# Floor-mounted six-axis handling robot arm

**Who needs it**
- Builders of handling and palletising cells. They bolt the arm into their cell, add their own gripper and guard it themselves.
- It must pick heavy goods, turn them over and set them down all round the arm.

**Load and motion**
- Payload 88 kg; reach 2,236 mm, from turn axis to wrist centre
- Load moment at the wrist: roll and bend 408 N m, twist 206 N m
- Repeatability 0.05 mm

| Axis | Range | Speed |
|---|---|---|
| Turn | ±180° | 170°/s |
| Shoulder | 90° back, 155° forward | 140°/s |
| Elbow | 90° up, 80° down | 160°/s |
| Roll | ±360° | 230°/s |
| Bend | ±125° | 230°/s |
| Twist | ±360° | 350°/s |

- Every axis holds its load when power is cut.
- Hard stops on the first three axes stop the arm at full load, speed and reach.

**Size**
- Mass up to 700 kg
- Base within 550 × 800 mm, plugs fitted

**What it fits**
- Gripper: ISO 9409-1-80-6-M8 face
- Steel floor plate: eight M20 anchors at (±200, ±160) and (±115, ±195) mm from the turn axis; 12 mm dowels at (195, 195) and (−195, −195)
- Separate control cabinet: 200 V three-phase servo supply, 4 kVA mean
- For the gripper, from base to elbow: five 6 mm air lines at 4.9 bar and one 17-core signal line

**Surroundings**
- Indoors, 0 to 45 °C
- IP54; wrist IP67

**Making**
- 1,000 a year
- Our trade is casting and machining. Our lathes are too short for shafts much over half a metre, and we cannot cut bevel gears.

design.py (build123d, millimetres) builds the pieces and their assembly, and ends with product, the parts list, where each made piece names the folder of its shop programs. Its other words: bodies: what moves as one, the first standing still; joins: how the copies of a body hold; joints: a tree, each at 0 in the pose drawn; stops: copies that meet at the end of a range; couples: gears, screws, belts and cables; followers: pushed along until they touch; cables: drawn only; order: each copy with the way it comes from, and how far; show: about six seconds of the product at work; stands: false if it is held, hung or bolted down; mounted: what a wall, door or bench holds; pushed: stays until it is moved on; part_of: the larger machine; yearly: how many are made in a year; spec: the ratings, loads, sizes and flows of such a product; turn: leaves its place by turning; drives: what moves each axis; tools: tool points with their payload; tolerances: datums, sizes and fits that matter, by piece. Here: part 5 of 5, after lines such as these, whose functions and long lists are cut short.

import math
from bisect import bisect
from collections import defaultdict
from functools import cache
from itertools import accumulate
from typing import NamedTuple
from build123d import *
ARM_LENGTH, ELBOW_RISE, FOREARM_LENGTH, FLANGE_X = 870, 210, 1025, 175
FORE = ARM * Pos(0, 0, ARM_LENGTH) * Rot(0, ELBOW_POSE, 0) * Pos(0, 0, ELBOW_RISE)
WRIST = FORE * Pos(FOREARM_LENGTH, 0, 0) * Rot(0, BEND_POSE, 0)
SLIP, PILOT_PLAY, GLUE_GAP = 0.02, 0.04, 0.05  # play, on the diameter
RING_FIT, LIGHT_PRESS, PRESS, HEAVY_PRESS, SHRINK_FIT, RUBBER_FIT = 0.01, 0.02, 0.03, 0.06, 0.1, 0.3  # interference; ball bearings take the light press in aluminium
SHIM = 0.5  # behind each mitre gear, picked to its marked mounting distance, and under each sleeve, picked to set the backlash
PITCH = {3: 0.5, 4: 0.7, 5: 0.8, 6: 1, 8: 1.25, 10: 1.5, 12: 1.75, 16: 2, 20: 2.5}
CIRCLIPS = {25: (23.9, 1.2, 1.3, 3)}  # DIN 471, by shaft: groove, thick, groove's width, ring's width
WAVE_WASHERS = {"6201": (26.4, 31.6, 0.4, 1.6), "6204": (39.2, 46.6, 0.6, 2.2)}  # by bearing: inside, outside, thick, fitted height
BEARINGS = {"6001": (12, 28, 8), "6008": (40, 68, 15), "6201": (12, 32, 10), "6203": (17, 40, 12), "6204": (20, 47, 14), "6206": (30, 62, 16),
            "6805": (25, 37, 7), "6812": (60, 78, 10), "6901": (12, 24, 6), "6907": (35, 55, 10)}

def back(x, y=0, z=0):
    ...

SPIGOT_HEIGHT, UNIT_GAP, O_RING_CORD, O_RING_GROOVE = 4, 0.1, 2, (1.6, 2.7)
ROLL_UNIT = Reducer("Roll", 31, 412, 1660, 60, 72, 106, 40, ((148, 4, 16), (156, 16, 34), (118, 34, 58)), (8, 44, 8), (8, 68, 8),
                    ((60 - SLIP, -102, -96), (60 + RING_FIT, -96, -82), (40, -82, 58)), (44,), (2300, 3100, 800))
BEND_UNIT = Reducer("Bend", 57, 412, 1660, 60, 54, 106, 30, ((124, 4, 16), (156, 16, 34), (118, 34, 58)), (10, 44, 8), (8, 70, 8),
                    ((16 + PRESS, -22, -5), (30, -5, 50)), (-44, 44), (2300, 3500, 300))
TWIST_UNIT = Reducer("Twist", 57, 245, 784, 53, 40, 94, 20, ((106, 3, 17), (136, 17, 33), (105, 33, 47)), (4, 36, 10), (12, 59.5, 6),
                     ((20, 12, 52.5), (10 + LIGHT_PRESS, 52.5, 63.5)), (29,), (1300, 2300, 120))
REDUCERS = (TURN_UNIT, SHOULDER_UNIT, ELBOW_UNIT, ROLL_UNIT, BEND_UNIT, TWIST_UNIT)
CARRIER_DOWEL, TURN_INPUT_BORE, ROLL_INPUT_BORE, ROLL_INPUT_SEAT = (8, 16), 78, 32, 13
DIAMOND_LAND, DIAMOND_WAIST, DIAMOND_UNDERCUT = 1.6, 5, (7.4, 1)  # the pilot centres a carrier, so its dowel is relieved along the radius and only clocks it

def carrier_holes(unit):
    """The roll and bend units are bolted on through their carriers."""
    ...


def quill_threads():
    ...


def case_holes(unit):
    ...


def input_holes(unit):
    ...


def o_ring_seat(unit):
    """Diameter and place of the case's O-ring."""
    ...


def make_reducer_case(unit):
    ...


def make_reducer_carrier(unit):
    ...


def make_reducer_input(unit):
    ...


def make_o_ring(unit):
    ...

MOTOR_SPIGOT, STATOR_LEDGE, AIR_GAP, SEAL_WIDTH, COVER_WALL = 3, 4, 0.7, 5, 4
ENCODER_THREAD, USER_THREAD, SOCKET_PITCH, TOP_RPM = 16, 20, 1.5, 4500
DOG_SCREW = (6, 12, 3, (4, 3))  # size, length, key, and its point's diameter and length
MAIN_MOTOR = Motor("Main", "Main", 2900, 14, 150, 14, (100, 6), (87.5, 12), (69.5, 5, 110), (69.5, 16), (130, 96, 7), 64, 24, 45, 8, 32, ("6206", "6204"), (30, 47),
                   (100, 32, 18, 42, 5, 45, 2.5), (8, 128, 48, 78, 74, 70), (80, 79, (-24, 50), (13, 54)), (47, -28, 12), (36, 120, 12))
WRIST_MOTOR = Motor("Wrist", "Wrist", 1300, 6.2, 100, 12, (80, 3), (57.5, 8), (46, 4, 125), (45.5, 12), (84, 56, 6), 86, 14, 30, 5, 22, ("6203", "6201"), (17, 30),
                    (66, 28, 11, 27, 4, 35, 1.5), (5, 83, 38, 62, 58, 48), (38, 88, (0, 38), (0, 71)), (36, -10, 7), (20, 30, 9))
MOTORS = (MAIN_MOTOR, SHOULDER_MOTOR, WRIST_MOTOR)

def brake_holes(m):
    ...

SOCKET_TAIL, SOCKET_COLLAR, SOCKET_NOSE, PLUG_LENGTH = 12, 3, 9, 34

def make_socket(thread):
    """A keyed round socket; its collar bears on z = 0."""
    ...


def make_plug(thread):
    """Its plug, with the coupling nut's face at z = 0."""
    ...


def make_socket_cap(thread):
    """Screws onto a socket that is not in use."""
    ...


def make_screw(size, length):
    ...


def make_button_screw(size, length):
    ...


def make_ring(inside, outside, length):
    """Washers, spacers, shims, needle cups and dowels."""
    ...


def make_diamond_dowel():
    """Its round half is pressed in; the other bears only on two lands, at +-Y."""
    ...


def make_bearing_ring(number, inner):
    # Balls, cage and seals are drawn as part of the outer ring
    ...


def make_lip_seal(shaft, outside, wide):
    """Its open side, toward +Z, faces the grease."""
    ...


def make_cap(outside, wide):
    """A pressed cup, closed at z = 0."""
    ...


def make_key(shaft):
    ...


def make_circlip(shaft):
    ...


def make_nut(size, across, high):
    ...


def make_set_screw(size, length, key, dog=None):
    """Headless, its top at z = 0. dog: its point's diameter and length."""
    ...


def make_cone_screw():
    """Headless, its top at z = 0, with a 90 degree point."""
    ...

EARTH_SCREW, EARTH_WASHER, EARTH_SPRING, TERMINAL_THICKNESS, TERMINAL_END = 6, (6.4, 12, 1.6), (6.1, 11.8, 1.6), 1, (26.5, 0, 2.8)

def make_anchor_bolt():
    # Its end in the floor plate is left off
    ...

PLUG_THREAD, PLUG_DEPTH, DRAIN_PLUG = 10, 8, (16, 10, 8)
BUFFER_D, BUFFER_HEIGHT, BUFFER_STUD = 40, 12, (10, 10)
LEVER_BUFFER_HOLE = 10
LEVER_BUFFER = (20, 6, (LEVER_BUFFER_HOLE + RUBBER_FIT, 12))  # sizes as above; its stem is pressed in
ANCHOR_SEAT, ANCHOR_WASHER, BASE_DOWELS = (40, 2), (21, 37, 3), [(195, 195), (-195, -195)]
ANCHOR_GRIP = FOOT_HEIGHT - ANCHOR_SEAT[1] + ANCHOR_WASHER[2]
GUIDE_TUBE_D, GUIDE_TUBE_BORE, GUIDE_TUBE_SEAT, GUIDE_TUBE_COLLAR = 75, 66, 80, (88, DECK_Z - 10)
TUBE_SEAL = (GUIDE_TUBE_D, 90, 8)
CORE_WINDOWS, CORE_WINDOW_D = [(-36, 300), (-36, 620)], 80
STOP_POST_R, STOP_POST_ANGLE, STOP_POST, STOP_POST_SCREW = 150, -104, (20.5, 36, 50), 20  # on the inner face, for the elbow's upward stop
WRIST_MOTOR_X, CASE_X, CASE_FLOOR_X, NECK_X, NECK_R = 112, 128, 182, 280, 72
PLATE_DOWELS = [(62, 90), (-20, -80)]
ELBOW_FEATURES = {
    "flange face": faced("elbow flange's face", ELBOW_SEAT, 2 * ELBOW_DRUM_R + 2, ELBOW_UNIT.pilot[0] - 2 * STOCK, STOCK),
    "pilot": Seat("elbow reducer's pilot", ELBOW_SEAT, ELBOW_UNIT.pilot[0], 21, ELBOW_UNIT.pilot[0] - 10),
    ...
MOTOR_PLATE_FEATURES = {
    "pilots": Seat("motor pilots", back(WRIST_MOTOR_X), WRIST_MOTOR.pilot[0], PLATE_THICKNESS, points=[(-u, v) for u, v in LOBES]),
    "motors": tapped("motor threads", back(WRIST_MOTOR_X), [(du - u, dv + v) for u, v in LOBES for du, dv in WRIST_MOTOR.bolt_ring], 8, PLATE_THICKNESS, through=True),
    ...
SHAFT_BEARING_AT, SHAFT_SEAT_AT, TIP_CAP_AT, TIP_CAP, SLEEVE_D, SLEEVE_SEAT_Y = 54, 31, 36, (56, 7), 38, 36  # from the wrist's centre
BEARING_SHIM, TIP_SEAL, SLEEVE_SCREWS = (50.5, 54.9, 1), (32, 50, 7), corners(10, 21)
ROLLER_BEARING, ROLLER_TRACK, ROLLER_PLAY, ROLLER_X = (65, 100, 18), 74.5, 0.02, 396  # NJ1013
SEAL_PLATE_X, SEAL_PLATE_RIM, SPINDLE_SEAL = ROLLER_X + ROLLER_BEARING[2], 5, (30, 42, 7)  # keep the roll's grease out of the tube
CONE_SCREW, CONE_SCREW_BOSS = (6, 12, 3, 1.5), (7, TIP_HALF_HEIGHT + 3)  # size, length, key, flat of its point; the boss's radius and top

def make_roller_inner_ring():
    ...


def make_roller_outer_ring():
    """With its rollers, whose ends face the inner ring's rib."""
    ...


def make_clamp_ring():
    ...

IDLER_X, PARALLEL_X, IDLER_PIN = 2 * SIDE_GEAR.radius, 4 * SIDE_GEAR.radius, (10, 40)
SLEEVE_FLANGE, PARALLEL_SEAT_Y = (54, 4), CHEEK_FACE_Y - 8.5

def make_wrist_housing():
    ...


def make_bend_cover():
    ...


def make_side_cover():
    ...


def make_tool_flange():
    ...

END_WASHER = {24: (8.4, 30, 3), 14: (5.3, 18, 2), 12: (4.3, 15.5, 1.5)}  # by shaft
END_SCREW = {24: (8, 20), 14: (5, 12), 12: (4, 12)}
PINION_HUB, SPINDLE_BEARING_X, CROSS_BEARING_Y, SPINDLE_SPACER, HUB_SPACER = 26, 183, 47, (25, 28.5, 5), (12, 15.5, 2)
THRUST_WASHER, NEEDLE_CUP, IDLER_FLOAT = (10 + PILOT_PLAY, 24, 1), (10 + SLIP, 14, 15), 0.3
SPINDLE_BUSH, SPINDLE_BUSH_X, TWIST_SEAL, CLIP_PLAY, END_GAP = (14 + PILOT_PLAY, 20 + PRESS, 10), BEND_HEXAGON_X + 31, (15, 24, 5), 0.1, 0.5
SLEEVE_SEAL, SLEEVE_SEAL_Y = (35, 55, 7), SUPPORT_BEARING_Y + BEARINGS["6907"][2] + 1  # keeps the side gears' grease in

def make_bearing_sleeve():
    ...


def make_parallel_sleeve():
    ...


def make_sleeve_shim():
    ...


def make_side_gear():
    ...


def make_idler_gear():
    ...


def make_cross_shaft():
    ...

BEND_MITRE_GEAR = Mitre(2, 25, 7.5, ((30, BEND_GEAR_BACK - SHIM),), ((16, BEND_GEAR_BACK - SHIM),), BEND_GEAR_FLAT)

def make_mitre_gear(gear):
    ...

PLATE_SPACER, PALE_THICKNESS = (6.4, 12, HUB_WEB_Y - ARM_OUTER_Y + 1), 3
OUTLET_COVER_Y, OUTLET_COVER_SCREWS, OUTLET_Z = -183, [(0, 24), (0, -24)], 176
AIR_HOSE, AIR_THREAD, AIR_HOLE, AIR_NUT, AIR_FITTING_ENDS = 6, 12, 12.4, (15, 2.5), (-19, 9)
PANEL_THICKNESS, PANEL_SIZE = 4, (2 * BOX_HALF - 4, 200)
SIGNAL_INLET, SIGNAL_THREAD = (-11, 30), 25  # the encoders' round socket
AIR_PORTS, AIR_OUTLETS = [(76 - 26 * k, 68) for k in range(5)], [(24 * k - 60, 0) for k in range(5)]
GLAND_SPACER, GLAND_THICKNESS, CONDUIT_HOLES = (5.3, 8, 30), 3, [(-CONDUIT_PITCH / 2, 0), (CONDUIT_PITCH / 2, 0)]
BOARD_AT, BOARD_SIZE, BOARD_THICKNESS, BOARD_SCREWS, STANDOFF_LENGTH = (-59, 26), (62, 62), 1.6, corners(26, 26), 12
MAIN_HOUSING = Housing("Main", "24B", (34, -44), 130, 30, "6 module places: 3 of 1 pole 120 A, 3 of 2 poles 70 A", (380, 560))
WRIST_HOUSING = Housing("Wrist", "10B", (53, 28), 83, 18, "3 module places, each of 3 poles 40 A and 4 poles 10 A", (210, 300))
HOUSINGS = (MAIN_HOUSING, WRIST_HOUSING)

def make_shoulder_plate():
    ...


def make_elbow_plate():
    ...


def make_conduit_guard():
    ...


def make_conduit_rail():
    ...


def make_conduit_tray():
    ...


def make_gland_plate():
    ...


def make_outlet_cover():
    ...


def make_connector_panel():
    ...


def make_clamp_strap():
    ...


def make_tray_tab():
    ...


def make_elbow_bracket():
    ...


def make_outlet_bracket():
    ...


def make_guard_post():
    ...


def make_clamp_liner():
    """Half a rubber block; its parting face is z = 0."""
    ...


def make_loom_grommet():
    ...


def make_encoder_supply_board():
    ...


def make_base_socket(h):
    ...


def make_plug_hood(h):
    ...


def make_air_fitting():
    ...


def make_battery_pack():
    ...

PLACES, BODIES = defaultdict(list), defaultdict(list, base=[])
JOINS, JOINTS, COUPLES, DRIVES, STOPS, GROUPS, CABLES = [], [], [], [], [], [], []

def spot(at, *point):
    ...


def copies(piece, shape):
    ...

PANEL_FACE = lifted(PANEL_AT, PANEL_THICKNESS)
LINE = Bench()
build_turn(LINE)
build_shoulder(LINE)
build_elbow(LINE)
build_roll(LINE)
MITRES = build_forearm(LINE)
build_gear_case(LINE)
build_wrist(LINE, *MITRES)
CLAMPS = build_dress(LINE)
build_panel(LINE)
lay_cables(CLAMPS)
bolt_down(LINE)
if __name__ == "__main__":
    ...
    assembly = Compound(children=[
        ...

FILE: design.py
        *copies("Roller bearing inner ring", make_roller_inner_ring()),  # Roller bearing inner ring
        *copies("Roller bearing outer ring", make_roller_outer_ring()),  # Roller bearing outer ring
        *copies("Clamp ring", make_clamp_ring()),  # Clamp ring
        *copies("Cone screw", make_cone_screw()),  # Cone screw
        *copies("Dog screw", make_set_screw(*DOG_SCREW)),  # Dog screw
        *copies("End cap", make_cap(TIP_CAP[0] + RUBBER_FIT, TIP_CAP[1])),  # End cap
        *copies("Wrist housing", make_wrist_housing()),  # Wrist housing
        *copies("Cross shaft", make_cross_shaft()),  # Cross shaft
        *copies("Bearing sleeve", make_bearing_sleeve()),  # Bearing sleeve
        *copies("Parallel sleeve", make_parallel_sleeve()),  # Parallel sleeve
        *copies("Sleeve shim", make_sleeve_shim()),  # Sleeve shim
        *copies("Shaft seal 35x55x7", make_lip_seal(*SLEEVE_SEAL)),  # Shaft seal 35x55x7
        *copies("Bend reducer case", make_reducer_case(BEND_UNIT)),  # Bend reducer case
        *copies("Bend reducer carrier", make_reducer_carrier(BEND_UNIT)),  # Bend reducer carrier
        *copies("Bend reducer input", make_reducer_input(BEND_UNIT)),  # Bend reducer input
        *copies("Bend O-ring", make_o_ring(BEND_UNIT)),  # Bend O-ring
        *copies("Mitre shim 16", make_ring(16 + GLUE_GAP, 22, SHIM)),  # Mitre shim 16
        *copies("Bend mitre gear", make_mitre_gear(BEND_MITRE_GEAR)),  # Bend mitre gear
        *copies("Bend cover", make_bend_cover()),  # Bend cover
        *copies("Twist reducer case", make_reducer_case(TWIST_UNIT)),  # Twist reducer case
        *copies("Twist reducer carrier", make_reducer_carrier(TWIST_UNIT)),  # Twist reducer carrier
        *copies("Twist reducer input", make_reducer_input(TWIST_UNIT)),  # Twist reducer input
        *copies("Twist O-ring", make_o_ring(TWIST_UNIT)),  # Twist O-ring
        *copies("Tool flange", make_tool_flange()),  # Tool flange
        *copies("Spacer 12x15.5x2", make_ring(*HUB_SPACER)),  # Spacer 12x15.5x2
        *copies("Side gear", make_side_gear()),  # Side gear
        *copies("Thrust washer", make_ring(*THRUST_WASHER)),  # Thrust washer
        *copies("Idler gear", make_idler_gear()),  # Idler gear
        *copies("Needle bearing", make_ring(*NEEDLE_CUP)),  # Needle bearing
        *copies("Side cover", make_side_cover()),  # Side cover
        *copies("Plate spacer", make_ring(*PLATE_SPACER)),  # Plate spacer
        *copies("Shoulder plate", make_shoulder_plate()),  # Shoulder plate
        *copies("Guard post", make_guard_post()),  # Guard post
        *copies("Elbow plate", make_elbow_plate()),  # Elbow plate
        *copies("Conduit guard", make_conduit_guard()),  # Conduit guard
        *copies("Loom grommet", make_loom_grommet()),  # Loom grommet
        *copies("Gland spacer", make_ring(*GLAND_SPACER)),  # Gland spacer
        *copies("Gland plate", make_gland_plate()),  # Gland plate
        *copies("Tray tab", make_tray_tab()),  # Tray tab
        *copies("Conduit tray", make_conduit_tray()),  # Conduit tray
        *copies("Clamp liner", make_clamp_liner()),  # Clamp liner
        *copies("Clamp strap", make_clamp_strap()),  # Clamp strap
        *copies("Conduit rail", make_conduit_rail()),  # Conduit rail
        *copies("Elbow bracket", make_elbow_bracket()),  # Elbow bracket
        *copies("Outlet cover", make_outlet_cover()),  # Outlet cover
        *copies("Outlet bracket", make_outlet_bracket()),  # Outlet bracket
        *copies("Air fitting", make_air_fitting()),  # Air fitting
        *copies("Air fitting nut", make_nut(AIR_THREAD, *AIR_NUT)),  # Air fitting nut
        *copies("Main power plug", make_plug(MAIN_MOTOR.power[0])),  # Main power plug
        *copies("Encoder plug", make_plug(ENCODER_THREAD)),  # Encoder plug
        *copies("Wrist power plug", make_plug(WRIST_MOTOR.power[0])),  # Wrist power plug
        *copies("User socket", make_socket(USER_THREAD)),  # User socket
        *copies("User plug", make_plug(USER_THREAD)),  # User plug
        *copies("User socket cap", make_socket_cap(USER_THREAD)),  # User socket cap
        *copies("Connector panel", make_connector_panel()),  # Connector panel
        *copies("Standoff", make_ring(3, 4.2, STANDOFF_LENGTH)),  # Standoff
        *copies("Encoder supply board", make_encoder_supply_board()),  # Encoder supply board
        *copies("Battery pack", make_battery_pack()),  # Battery pack
        *copies("Earth stud", make_ring(0, EARTH_SCREW, 16)),  # Earth stud
        *copies("Earth nut", make_nut(EARTH_SCREW, 10, 5.2)),  # Earth nut
        *copies("Main base socket", make_base_socket(MAIN_HOUSING)),  # Main base socket
        *copies("Wrist base socket", make_base_socket(WRIST_HOUSING)),  # Wrist base socket
        *copies("Signal socket", make_socket(SIGNAL_THREAD)),  # Signal socket
        *copies("Main plug hood", make_plug_hood(MAIN_HOUSING)),  # Main plug hood
        *copies("Wrist plug hood", make_plug_hood(WRIST_HOUSING)),  # Wrist plug hood
        *copies("Signal plug", make_plug(SIGNAL_THREAD)),  # Signal plug
        *copies("Anchor washer", make_ring(*ANCHOR_WASHER)),  # Anchor washer
        *copies("Anchor bolt", make_anchor_bolt()),  # Anchor bolt
        *copies("Bearing 6001 inner ring", make_bearing_ring("6001", inner=True)),  # Bearing 6001 inner ring
        *copies("Bearing 6001 outer ring", make_bearing_ring("6001", inner=False)),  # Bearing 6001 outer ring
        *copies("Bearing 6008 inner ring", make_bearing_ring("6008", inner=True)),  # Bearing 6008 inner ring
        *copies("Bearing 6008 outer ring", make_bearing_ring("6008", inner=False)),  # Bearing 6008 outer ring
        *copies("Bearing 6201 inner ring", make_bearing_ring("6201", inner=True)),  # Bearing 6201 inner ring
        *copies("Bearing 6201 outer ring", make_bearing_ring("6201", inner=False)),  # Bearing 6201 outer ring
        *copies("Bearing 6203 inner ring", make_bearing_ring("6203", inner=True)),  # Bearing 6203 inner ring
        *copies("Bearing 6203 outer ring", make_bearing_ring("6203", inner=False)),  # Bearing 6203 outer ring
        *copies("Bearing 6204 inner ring", make_bearing_ring("6204", inner=True)),  # Bearing 6204 inner ring
        *copies("Bearing 6204 outer ring", make_bearing_ring("6204", inner=False)),  # Bearing 6204 outer ring
        *copies("Bearing 6206 inner ring", make_bearing_ring("6206", inner=True)),  # Bearing 6206 inner ring
        *copies("Bearing 6206 outer ring", make_bearing_ring("6206", inner=False)),  # Bearing 6206 outer ring
        *copies("Bearing 6805 inner ring", make_bearing_ring("6805", inner=True)),  # Bearing 6805 inner ring
        *copies("Bearing 6805 outer ring", make_bearing_ring("6805", inner=False)),  # Bearing 6805 outer ring
        *copies("Bearing 6812 inner ring", make_bearing_ring("6812", inner=True)),  # Bearing 6812 inner ring
        *copies("Bearing 6812 outer ring", make_bearing_ring("6812", inner=False)),  # Bearing 6812 outer ring
        *copies("Bearing 6901 inner ring", make_bearing_ring("6901", inner=True)),  # Bearing 6901 inner ring
        *copies("Bearing 6901 outer ring", make_bearing_ring("6901", inner=False)),  # Bearing 6901 outer ring
        *copies("Bearing 6907 inner ring", make_bearing_ring("6907", inner=True)),  # Bearing 6907 inner ring
        *copies("Bearing 6907 outer ring", make_bearing_ring("6907", inner=False)),  # Bearing 6907 outer ring
        *copies("Button screw M5x8", make_button_screw(5, 8)),  # Button screw M5x8
        *copies("Button screw M6x12", make_button_screw(6, 12)),  # Button screw M6x12
        *copies("Button screw M6x30", make_button_screw(6, 30)),  # Button screw M6x30
        *copies("Circlip 25", make_circlip(25)),  # Circlip 25
        *copies("Dowel 6x20", make_ring(0, 6, 20)),  # Dowel 6x20
        *copies("Dowel 8x16", make_diamond_dowel()),  # Dowel 8x16
        *copies("Dowel 10x40", make_ring(0, *IDLER_PIN)),  # Dowel 10x40
        *copies("Key 4x4x20", make_key(12)),  # Key 4x4x20
        *copies("Key 5x5x20", make_key(14)),  # Key 5x5x20
        *copies("Key 8x5x20", make_key(25)),  # Key 8x5x20
        *copies("Key 8x7x32", make_key(24)),  # Key 8x7x32
        *copies("Screw M3x6", make_screw(3, 6)),  # Screw M3x6
        *copies("Screw M3x25", make_screw(3, 25)),  # Screw M3x25
        *copies("Screw M4x8", make_screw(4, 8)),  # Screw M4x8
        *copies("Screw M4x12", make_screw(4, 12)),  # Screw M4x12
        *copies("Screw M4x14", make_screw(4, 14)),  # Screw M4x14
        *copies("Screw M4x35", make_screw(4, 35)),  # Screw M4x35
        *copies("Screw M4x50", make_screw(4, 50)),  # Screw M4x50
        *copies("Screw M5x12", make_screw(5, 12)),  # Screw M5x12
        *copies("Screw M5x16", make_screw(5, 16)),  # Screw M5x16
        *copies("Screw M5x20", make_screw(5, 20)),  # Screw M5x20
        *copies("Screw M5x45", make_screw(5, 45)),  # Screw M5x45
        *copies("Screw M6x8", make_screw(6, 8)),  # Screw M6x8
        *copies("Screw M6x12", make_screw(6, 12)),  # Screw M6x12
        *copies("Screw M6x16", make_screw(6, 16)),  # Screw M6x16
        *copies("Screw M6x20", make_screw(6, 20)),  # Screw M6x20
        *copies("Screw M6x25", make_screw(6, 25)),  # Screw M6x25
        *copies("Screw M8x20", make_screw(8, 20)),  # Screw M8x20
        *copies("Screw M8x25", make_screw(8, 25)),  # Screw M8x25
        *copies("Screw M8x30", make_screw(8, 30)),  # Screw M8x30
        *copies("Screw M8x50", make_screw(8, 50)),  # Screw M8x50
        *copies("Screw M8x55", make_screw(8, 55)),  # Screw M8x55
        *copies("Screw M8x65", make_screw(8, 65)),  # Screw M8x65
        *copies("Screw M8x80", make_screw(8, 80)),  # Screw M8x80
        *copies("Screw M10x30", make_screw(10, 30)),  # Screw M10x30
        *copies("Screw M10x45", make_screw(10, 45)),  # Screw M10x45
        *copies("Screw M12x30", make_screw(12, 30)),  # Screw M12x30
        *copies("Screw M12x50", make_screw(12, 50)),  # Screw M12x50
        *copies("Screw M12x80", make_screw(12, 80)),  # Screw M12x80
        *copies("Screw M16x55", make_screw(16, 55)),  # Screw M16x55
        *copies("Screw M20x80", make_screw(20, 80)),  # Screw M20x80
    ])


def threads(*sets):
    """The tapped holes of a bought piece."""
    return {"threads": [{"male": False, "d": holes.d, "pitch": holes.pitch, "from": spot(holes.plane.location, u, v, 0), "to": spot(holes.plane.location, u, v, -min(holes.depth, span))}
                        for holes, span in sets if holes.kind == "tap" for u, v in holes.points]}


def thread(male, d, pitch, z0, z1):
    return {"male": male, "d": d, "pitch": pitch, "from": [0, 0, z0], "to": [0, 0, z1]}


def made(material, finish, *names):
    return {name: {"folder": name.lower().replace(" ", "_"), "material": material, "finish": finish} for name in names}


def bought(name, material, finish, grams=None, **more):
    return {"bought": name, "material": material, "finish": finish, **({"grams": grams} if grams else {}), **more}


BLUE, BLACK, PALE, STEEL, YELLOW_ZINC = "#1668c0 paint", "#161618 paint", "#cfd2da paint", "steel", "#a89a3c zinc"
SCREW_FINISH = {"Screw M6x20": BLUE, "Screw M8x55": BLUE, "Screw M5x20": BLUE, "Screw M6x25": "zinc steel", "Screw M6x16": "zinc steel", "Screw M6x8": "zinc steel",
                "Button screw M6x30": "zinc steel"}  # those in view are painted or plated


def reducer_pieces(unit):
    name = f"cycloidal reducer, {unit.torque} N m, {unit.ratio}:1, {unit.flange[0]} flange, with main bearings for {unit.tilt} N m of tilt, and seals"
    holes = ([(case_holes(unit), unit.flange[2] - unit.flange[1])], [(carrier_holes(unit), 99)] + [(quill_threads(), 99)] * (unit is ROLL_UNIT), [(h, 99) for h in input_holes(unit)])
    d = o_ring_seat(unit)[0] - O_RING_GROOVE[0] - O_RING_CORD
    return {**{f"{unit.name} reducer {part}": bought(name, "steel", BLUE if part == "case" else STEEL, grams, **threads(*sets)) for part, grams, sets in zip(("case", "carrier", "input"), unit.grams, holes)},
            f"{unit.name} O-ring": {"bought": f"ORING {d:g}x{O_RING_CORD}"}}


def motor_pieces(m):
    kit = f"frameless servo motor {m.stator[0]} x {m.stack}, 200 V, {m.watts} W, {m.torque} N m, to {TOP_RPM} rpm"
    stack_grams = lambda outside, inside, density: round(math.pi / 4 * (outside ** 2 - inside ** 2) * m.stack * density / 1000, -1)
    brake = f"spring-applied brake {m.brake[0]} mm, 24 V, {12 if m.family == 'Wrist' else 45} N m"
    return {f"{m.name} stator": bought(kit, "steel", "#55585c paint", stack_grams(*m.stator[:2], 7.2)), f"{m.name} windings": bought(kit, "copper", "copper", round(m.stator[0] ** 2 / 60, -1)),
            f"{m.name} rotor": bought(kit, "steel", STEEL, stack_grams(m.stator[1] - 2 * AIR_GAP, m.rotor_bore, 7.6)),
            f"{m.family} brake": bought(brake, "steel", "zinc steel", round(m.brake[0] ** 2 * m.brake[1] / 220, -1), **threads((brake_holes(m)[1], 99))),
            f"{m.family} brake disc": bought(brake, "steel", STEEL, round(m.brake[0] ** 2 / 50, -1)),
            f"Wave washer {m.bearings[1]}": bought("wave spring washer for bearing {}, {w[1]} x {w[0]} x {w[2]}, {} N".format(m.bearings[1], 50 if m.family == "Wrist" else 90, w=WAVE_WASHERS[m.bearings[1]]),
                                                   "spring steel", STEEL, flexible=True),
            "Tie bolt M{}x{}".format(*m.ties[1:]): bought("motor tie bolt M{} x {}, socket head".format(*m.ties[1:]), "bolt steel 23MnB4", "blackened steel",
                                                          threads=[thread(True, m.ties[1], PITCH[m.ties[1]], 0, -m.ties[2])]),
            **connector_pieces(f"{m.family} power", m.power[0], f"630 V, 3 poles {m.power[1]} A, 2 brake poles, earth pole bonded to its shell"),
            "Shaft seal {}x{}x{}".format(*m.seal, SEAL_WIDTH): bought("rotary shaft seal {} x {} x {}".format(*m.seal, SEAL_WIDTH), "rubber FKM", "black rubber")}


def bearing_pieces(number):
    bore, outside, wide = BEARINGS[number]
    entry = {"bought": f"BEARING {number}"} if bore <= 25 else bought(f"ball bearing {number}{'-2RS' * (number in ('6206', '6907'))}, {bore} x {outside} x {wide}", "bearing steel 100Cr6", STEEL)
    return {f"Bearing {number} {ring} ring": entry for ring in ("inner", "outer")}


def connector_pieces(kind, size, poles):
    return {f"{kind} socket": bought(f"keyed circular socket M{size}, {poles}", "brass", "black plastic", 2 * size, threads=[thread(True, size, SOCKET_PITCH, 0, -7), thread(True, size - 2, 1, SOCKET_COLLAR + SOCKET_NOSE, SOCKET_COLLAR)]),
            f"{kind} plug": bought(f"keyed circular plug M{size}, {poles}, screw-locked", "brass", "black plastic", 3 * size, threads=[thread(False, size - 2, 1, 0, SOCKET_NOSE + 0.5)])}


PIECES = {
    **made("ductile iron", BLUE, "Base", "Turning head", "Lower arm", "Elbow housing"),
    **made("aluminium A356", BLUE, "Forearm", "Wrist housing"),  # heat treated to T6 before machining, which has no step
    **made("aluminium 6061-T6", BLUE, "Motor plate", "Bend cover", "Side cover"),
    **made("aluminium 6061-T6", "aluminium", "Seal plate"),
    **made("structural steel S355", BLUE, "Stop lever"),  # soft and tough: in a crash it bends before lug or dog can break
    **made("alloy steel 42CrMo4", BLUE, "Lever pin"),  # from quenched and tempered bar, yield 750 MPa
    **made("steel C45", YELLOW_ZINC, "Tool flange"),
    **made("steel C45", STEEL, "Guide tube", "Roll quill", "Clamp ring", "Bearing sleeve", "Parallel sleeve", "Main motor shaft", "Shoulder motor shaft", "Wrist motor shaft"),
    **made("alloy steel 42CrMo4", STEEL, "Bend spindle", "Bend shaft", "Twist spindle", "Twist shaft", "Cross shaft"),
    **made("case-hardening steel 16MnCr5", STEEL, "Centre gear", "Turn pinion", "Roll pinion", "Bend pinion", "Twist pinion", "Roll wheel", "Bend wheel", "Twist wheel", "Side gear", "Idler gear"),
    **made("aluminium 6061-T6", BLACK, "Main motor flange", "Wrist motor flange", "Main motor shield", "Wrist motor shield", "Guard post"),
    **made("aluminium 6063-T6", BLACK, "Main motor frame", "Shoulder motor frame", "Wrist motor frame"),
    **made("aluminium A380", BLACK, "Main motor cover", "Wrist motor cover"),
    **made("steel DC01", PALE, "Shoulder plate", "Elbow plate"),
    **made("steel DC01", BLACK, "Conduit guard", "Conduit rail"),
    **made("mild steel S235", BLACK, "Conduit tray", "Elbow bracket"),
    **made("steel DC01", BLUE, "Outlet cover"),
    **made("mild steel S235", BLUE, "Connector panel", "Outlet bracket"),
    **made("steel DC01", "zinc steel", "Clamp strap", "Gland plate"),
    **made("mild steel S235", YELLOW_ZINC, "Tray tab"),
    **made("rubber NBR", "black rubber", "Clamp liner"),
    **made("rubber NBR", "#8d8b88 rubber", "Loom grommet"),
    **made("FR4", "green", "Encoder supply board"),
    **{name: entry for kind, things in ((reducer_pieces, REDUCERS), (motor_pieces, MOTORS), (bearing_pieces, BEARINGS)) for thing in things for name, entry in kind(thing).items()},
    **connector_pieces("Encoder", ENCODER_THREAD, "10 poles, 60 V 2 A"),
    **connector_pieces("Signal", SIGNAL_THREAD, "19 poles, 60 V 3 A, shielded"),
    **connector_pieces("User", USER_THREAD, "17 poles, 60 V 3 A"),
    "User socket cap": bought(f"screw cap for a circular socket M{USER_THREAD}", "brass", "nickel", 14, threads=[thread(False, USER_THREAD - 2, 1, 0, SOCKET_NOSE + 0.5)]),
    **{name: bought("absolute encoder, 24 bit, multi-turn, 5 V, 44 mm, hollow shaft 8 with clamp ring", "aluminium", "black plastic", grams) for name, grams in (("Encoder", 70), ("Encoder disc", 15))},
    **{name: {"bought": name.replace("Button screw", "ISO7380").replace("Screw", "ISO4762"), "finish": SCREW_FINISH.get(name, "blackened steel")} for name in PLACES if "crew M" in name},
    "Anchor bolt": bought("floor anchor bolt M20, socket head, class 12.9", "bolt steel 23MnB4", "blackened steel", hosted=True, threads=[thread(True, 20, PITCH[20], 0, -ANCHOR_GRIP)]),
    **{name: bought(f"parallel key DIN6885 A {name[4:].replace('x', ' x ')}", "steel C45", STEEL) for name in PLACES if name.startswith("Key ")},
    **{name: bought(f"hardened dowel pin ISO8734 {name[6:].replace('x', ' x ')}", "bearing steel 100Cr6", STEEL) for name in ("Dowel 6x20", "Dowel 10x40")},
    "Dowel 8x16": bought("hardened diamond locating pin {} x {}, with two lands {} wide".format(*CARRIER_DOWEL, DIAMOND_LAND), "bearing steel 100Cr6", STEEL),
    **{f"Circlip {d}": bought(f"external circlip DIN 471 for a {d} mm shaft, {thick} thick", "spring steel", "blackened steel", flexible=True) for d, (_, thick, *_) in CIRCLIPS.items()},
    **{f"End washer M{size}": bought("shaft end washer {} x {} x {}".format(*END_WASHER[shaft]), "steel C45", "blackened steel") for shaft, (size, _) in END_SCREW.items()},
    "Small mitre gear": bought("lapped mitre gear, module 2, 17 teeth, hardened", "case-hardening steel 16MnCr5", STEEL),
    "Bend mitre pinion": bought("lapped mitre gear, module 2, 25 teeth, hardened, hollow shank with plunge-ground seal track", "case-hardening steel 16MnCr5", STEEL),
    "Bend mitre gear": bought("lapped mitre gear, module 2, 25 teeth, hardened", "case-hardening steel 16MnCr5", STEEL),
    "Needle bearing": bought("drawn cup needle bearing HK1015, 10 x 14 x 15", "bearing steel 100Cr6", STEEL),
    # The bearing comes apart, and lets the forearm float along it. Rollers and cage are drawn as part of the outer ring
    "Roller bearing inner ring": bought("inner ring with rib of cylindrical roller bearing NJ1013, normal clearance, {} x {} x {}".format(*ROLLER_BEARING), "bearing steel 100Cr6", STEEL, 145),
    "Roller bearing outer ring": bought("outer ring with rollers of cylindrical roller bearing NJ1013, normal clearance, {} x {} x {}".format(*ROLLER_BEARING), "bearing steel 100Cr6", STEEL, 350),
    "Cone screw": bought("cone-point set screw ISO 4027 M6 x 12", "bolt steel 23MnB4", "blackened steel", threads=[thread(True, CONE_SCREW[0], 1, 0, 2 - CONE_SCREW[1])]),
    "Spindle bush": bought("sintered bronze bush 14 x 20 x 10", "sintered bronze", "bronze"),
    **{name: bought(f"ground spacer ring {name[7:].replace('x', ' x ')}", "steel C45", STEEL) for name in PLACES if name.startswith("Spacer ")},
    "Shim 50x55x1": bought("shim ring 50 x 55 x 1", "spring steel", STEEL),
    "Sleeve shim": bought(f"laminated flange shim {SLEEVE_D} x {SLEEVE_FLANGE[0]} x {SHIM}, peeled to size", "stainless steel 304", STEEL),
    **{f"Mitre shim {d}": bought(f"shim ring {d} x {d + 6} x {SHIM}, steel, DIN 988", "spring steel", STEEL) for d in (10, 16)},
    "Thrust washer": bought("hardened thrust washer AS1024, 10 x 24 x 1", "bearing steel 100Cr6", STEEL),
    "Bore circlip 28": bought("bore circlip DIN 472 28 x 1.2, groove 29.4 x 1.3", "spring steel", "blackened steel", flexible=True),
    "Dog screw": bought("dog-point set screw ISO 4028 M6 x 12", "bolt steel 23MnB4", "blackened steel", threads=[thread(True, DOG_SCREW[0], 1, 0, DOG_SCREW[3][1] - DOG_SCREW[1])]),
    "Blanking screw": {"bought": "ISO4026 M8x10", "finish": BLUE},
    **{name: bought("spacer sleeve {} x {} x {}".format(*sizes), "steel", "zinc steel")
       for name, sizes in (("Plate spacer", PLATE_SPACER), ("Gland spacer", GLAND_SPACER), ("Stop post", STOP_POST))},
    "Tube bush": bought(f"nylon edge bush for a {GUIDE_TUBE_BORE} mm bore", "PA6", "black plastic"),
    **{"Shaft seal {}x{}x{}".format(*seal): bought("rotary shaft seal {} x {} x {}".format(*seal), "rubber NBR", "black rubber") for seal in (TUBE_SEAL, SPINDLE_SEAL, TIP_SEAL, TWIST_SEAL, SLEEVE_SEAL)},
    # The cap's cup and its 0.7 mm rubber coat, which the bore squeezes by a fifth, are one solid
    "End cap": bought("sealing end cap {} x {}, rubber on a steel cup".format(*TIP_CAP), "rubber NBR", "black rubber", 20),
    "Core plug": bought(f"steel cup plug {CORE_WINDOW_D}", "steel", BLUE),
    "Grease plug": bought("taper screw plug DIN906 M10x1, steel, hexagon socket 5", "steel", "zinc steel", threads=[thread(True, PLUG_THREAD, 1, 0, -PLUG_DEPTH)]),
    "Drain plug": bought("taper screw plug DIN906 M16x1.5, steel, hexagon socket 8", "steel", "zinc steel", threads=[thread(True, DRAIN_PLUG[0], 1.5, 0, -DRAIN_PLUG[1])]),
    "Buffer": bought(f"urethane buffer {BUFFER_D} x {BUFFER_HEIGHT}, stud M{BUFFER_STUD[0]}", "TPU", "#1668c0 rubber", 32, threads=[thread(True, BUFFER_STUD[0], PITCH[BUFFER_STUD[0]], 0, -BUFFER_STUD[1])]),
    "Lever buffer": bought(f"push-in urethane stem buffer {LEVER_BUFFER[0]} x {LEVER_BUFFER[1]}, for a {LEVER_BUFFER_HOLE} mm hole", "TPU", "#1668c0 rubber", 4),
    "Air fitting": bought("push-in bulkhead union M12x1, 6 mm air hose, 10 bar", "brass", "nickel", 12, threads=[thread(True, AIR_THREAD, 1, 0, AIR_FITTING_ENDS[0] + 3)]),
    "Air fitting nut": bought("hex lock nut M12x1, 15 across flats, 2.5 high", "brass", "nickel", threads=[thread(False, AIR_THREAD, 1, 0, AIR_NUT[1])]),
    **{f"{h.name} base socket": bought(f"heavy-duty modular connector socket {h.size}, 400 V, {h.modules}, and earth, keyed, with cable clamp", "aluminium", "black plastic", h.grams[0],
                                       **threads((h.socket_holes[1], 99))) for h in HOUSINGS},
    **{f"{h.name} plug hood": bought(f"heavy-duty modular plug {h.size}, 400 V, {h.modules}, and earth, keyed, with hood and cable gland", "aluminium", "black plastic", h.grams[1]) for h in HOUSINGS},
    "Battery pack": bought("lithium battery pack 3.6 V, 3 x AA, with holder and plug", "ABS", "black plastic", 75),
    "Ring terminal": bought("insulated ring lug M6 for a 6 mm2 earth wire", "copper", "tin", 2),
    "Spring washer": bought("spring lock washer M6, DIN 127 B, 6.1 x 11.8 x 1.6", "spring steel", "zinc steel"),
    "Earth washer": {"bought": "ISO7089 M6"},
    "Earth stud": {"bought": "STUD M6x16"},
    "Earth nut": {"bought": "ISO4032 M6"},
    "Standoff": {"bought": f"STANDOFF M3x{STANDOFF_LENGTH}"},
    "Anchor washer": {"bought": "ISO7089 M20"},
}

DOWEL_POSITION = 0.03


def dowel_tolerances(holes, seat):
    """Two round dowels go into two round holes only if these are closely placed. Datums: the face that seats, then the holes themselves."""
    axes = [spot(holes.plane.location, u, v, -holes.depth / 2) for u, v in holes.points]
    return {"general": "ISO 2768-mK", "datums": [seat, *axes], "features": [{"at": at, "position": DOWEL_POSITION} for at in axes]}


PLATE_SEAT = spot(back(CASE_X).location, PLATE_DOWELS[0][0], PLATE_DOWELS[0][1] + 6, 0)
product = {
    "name": "Six-axis handling arm, 88 kg",
    "yearly": 1000,
    "pieces": PIECES,
    "bodies": dict(BODIES),
    # Screws are class 12.9 (button heads 10.9) and go in with threadlocker, which also seals those that reach a grease room.
    # The flat joints of reducers, motors, motor plate, covers and panel have liquid gasket. Neither is drawn or listed
    "joins": JOINS,
    # The ranges of the six axes are the controller's; the end stops of turn, shoulder and elbow lie 1 to 3 degrees beyond them.
    "joints": JOINTS,
    "stops": STOPS,
    "followers": [{"joint": "stop lever", "between": ["Stop lever-1", "Turning head-1"], "pushed": True}],
    "couples": COUPLES,
    "drives": DRIVES,
    "tools": [{"on": "Tool flange-1", "at": spot(WRIST, FLANGE_X, 0, 0), "payload_kg": 88}],
    # Supply rails. All come from the controller's cabinet, whose stop button drops the motor contactor and the brake relays.
    #   200 V, 3 phases, one amplifier a motor. All are wound for 0.64 N m/A, so the fastest, at 3990 rpm, gives back 154 V.
    #     Shoulder: 4.4 kW, 44 A, peak 106; 10 mm2 cores, 120 A poles in the 24B socket and at the motor.
    #     Turn and elbow: 2.9 kW, 22 A, peak 65; 4 mm2 cores, 70 A poles in the 24B socket and 120 A at the motor.
    #     Roll, bend and twist: 1.3 kW, 10 A, peak 23; 1.5 mm2 cores, 40 A poles in the 10B socket and 30 A at the motor.
    #     Each socket's harness, then each motor's power plug and its windings' lead. Breaker and overload trips are in the cabinet.
    #   Earth: 24B socket to the base's screw and the panel's stud, and through the harnesses to each motor's socket, shell and link.
    #   24 V, 6 A, one relay a brake: the twelve 10 A poles of the 10B socket, its harness and the motors' power plugs, then each brake's lead.
    #   24 V, 0.5 A: two poles of the round signal socket to the encoder supply board, which has a fuse and gives 5 V, 1 A to the six encoders.
    #     Encoder harness, then each motor's encoder plug; the serial data comes back the same way, on twelve more poles.
    #   3.6 V, 0.1 mA: battery pack to the board, through a fuse and a diode, and on to the encoders, to keep their turn counts.
    #   24 V, 3 A, and signals for the gripper, from the cell: user socket on the panel, 17 cores through guide tube and conduits, user socket on the elbow.
    #   Air, 4.9 bar: five hoses from the panel, through guide tube and conduits, to the five outlets on the elbow.
    "cables": CABLES,
    "tolerances": {"Motor plate": dowel_tolerances(MOTOR_PLATE_FEATURES["dowels"], PLATE_SEAT), "Elbow housing": dowel_tolerances(ELBOW_FEATURES["dowels"], PLATE_SEAT)},
    "order": GROUPS + LINE.steps,
    "show": [{"move": {"turn": -50, "shoulder": 55, "elbow": 25, "bend": -33}, "seconds": 1.6},
             {"move": {"turn": -50, "shoulder": 30, "elbow": 15, "bend": -15}, "seconds": 0.7},
             {"move": {"turn": 130, "shoulder": 25, "elbow": 10, "roll": 90, "bend": -40, "twist": 180}, "seconds": 1.8},
             {"move": {"turn": 130, "shoulder": 50, "elbow": -5, "roll": 180, "bend": -110, "twist": 360}, "seconds": 1},
             {"move": {"turn": 0, "shoulder": 0, "elbow": 0, "roll": 0, "bend": 0, "twist": 0}, "seconds": 1.8}],
    # The watts are the mean demand, 4 kVA, and the IP number is the body's; the wrist is IP67
    "spec": {"grams": 630000, "volts": 200, "watts": 4000, "ip": 54, "mates": [["Tool flange-1", "PCD 80"]],
             "loads": [{"on": "Tool flange-1", "newtons": 863}, {"joint": "roll", "newton_metres": 408}, {"joint": "bend", "newton_metres": 408}, {"joint": "twist", "newton_metres": 206}],
             "flows": [{"of": "air", "bar": 4.9, "in": spot(PANEL_FACE, *AIR_PORTS[0], 7), "out": spot(FORE, CASE_X + PANEL_THICKNESS + 7, AIR_OUTLETS[0][0], OUTLET_Z), "bore": 4}]},
    "stands": False,
    "mounted": ["Base-1"],
    "part_of": "handling cell, whose steel floor plate takes the anchor bolts",
}
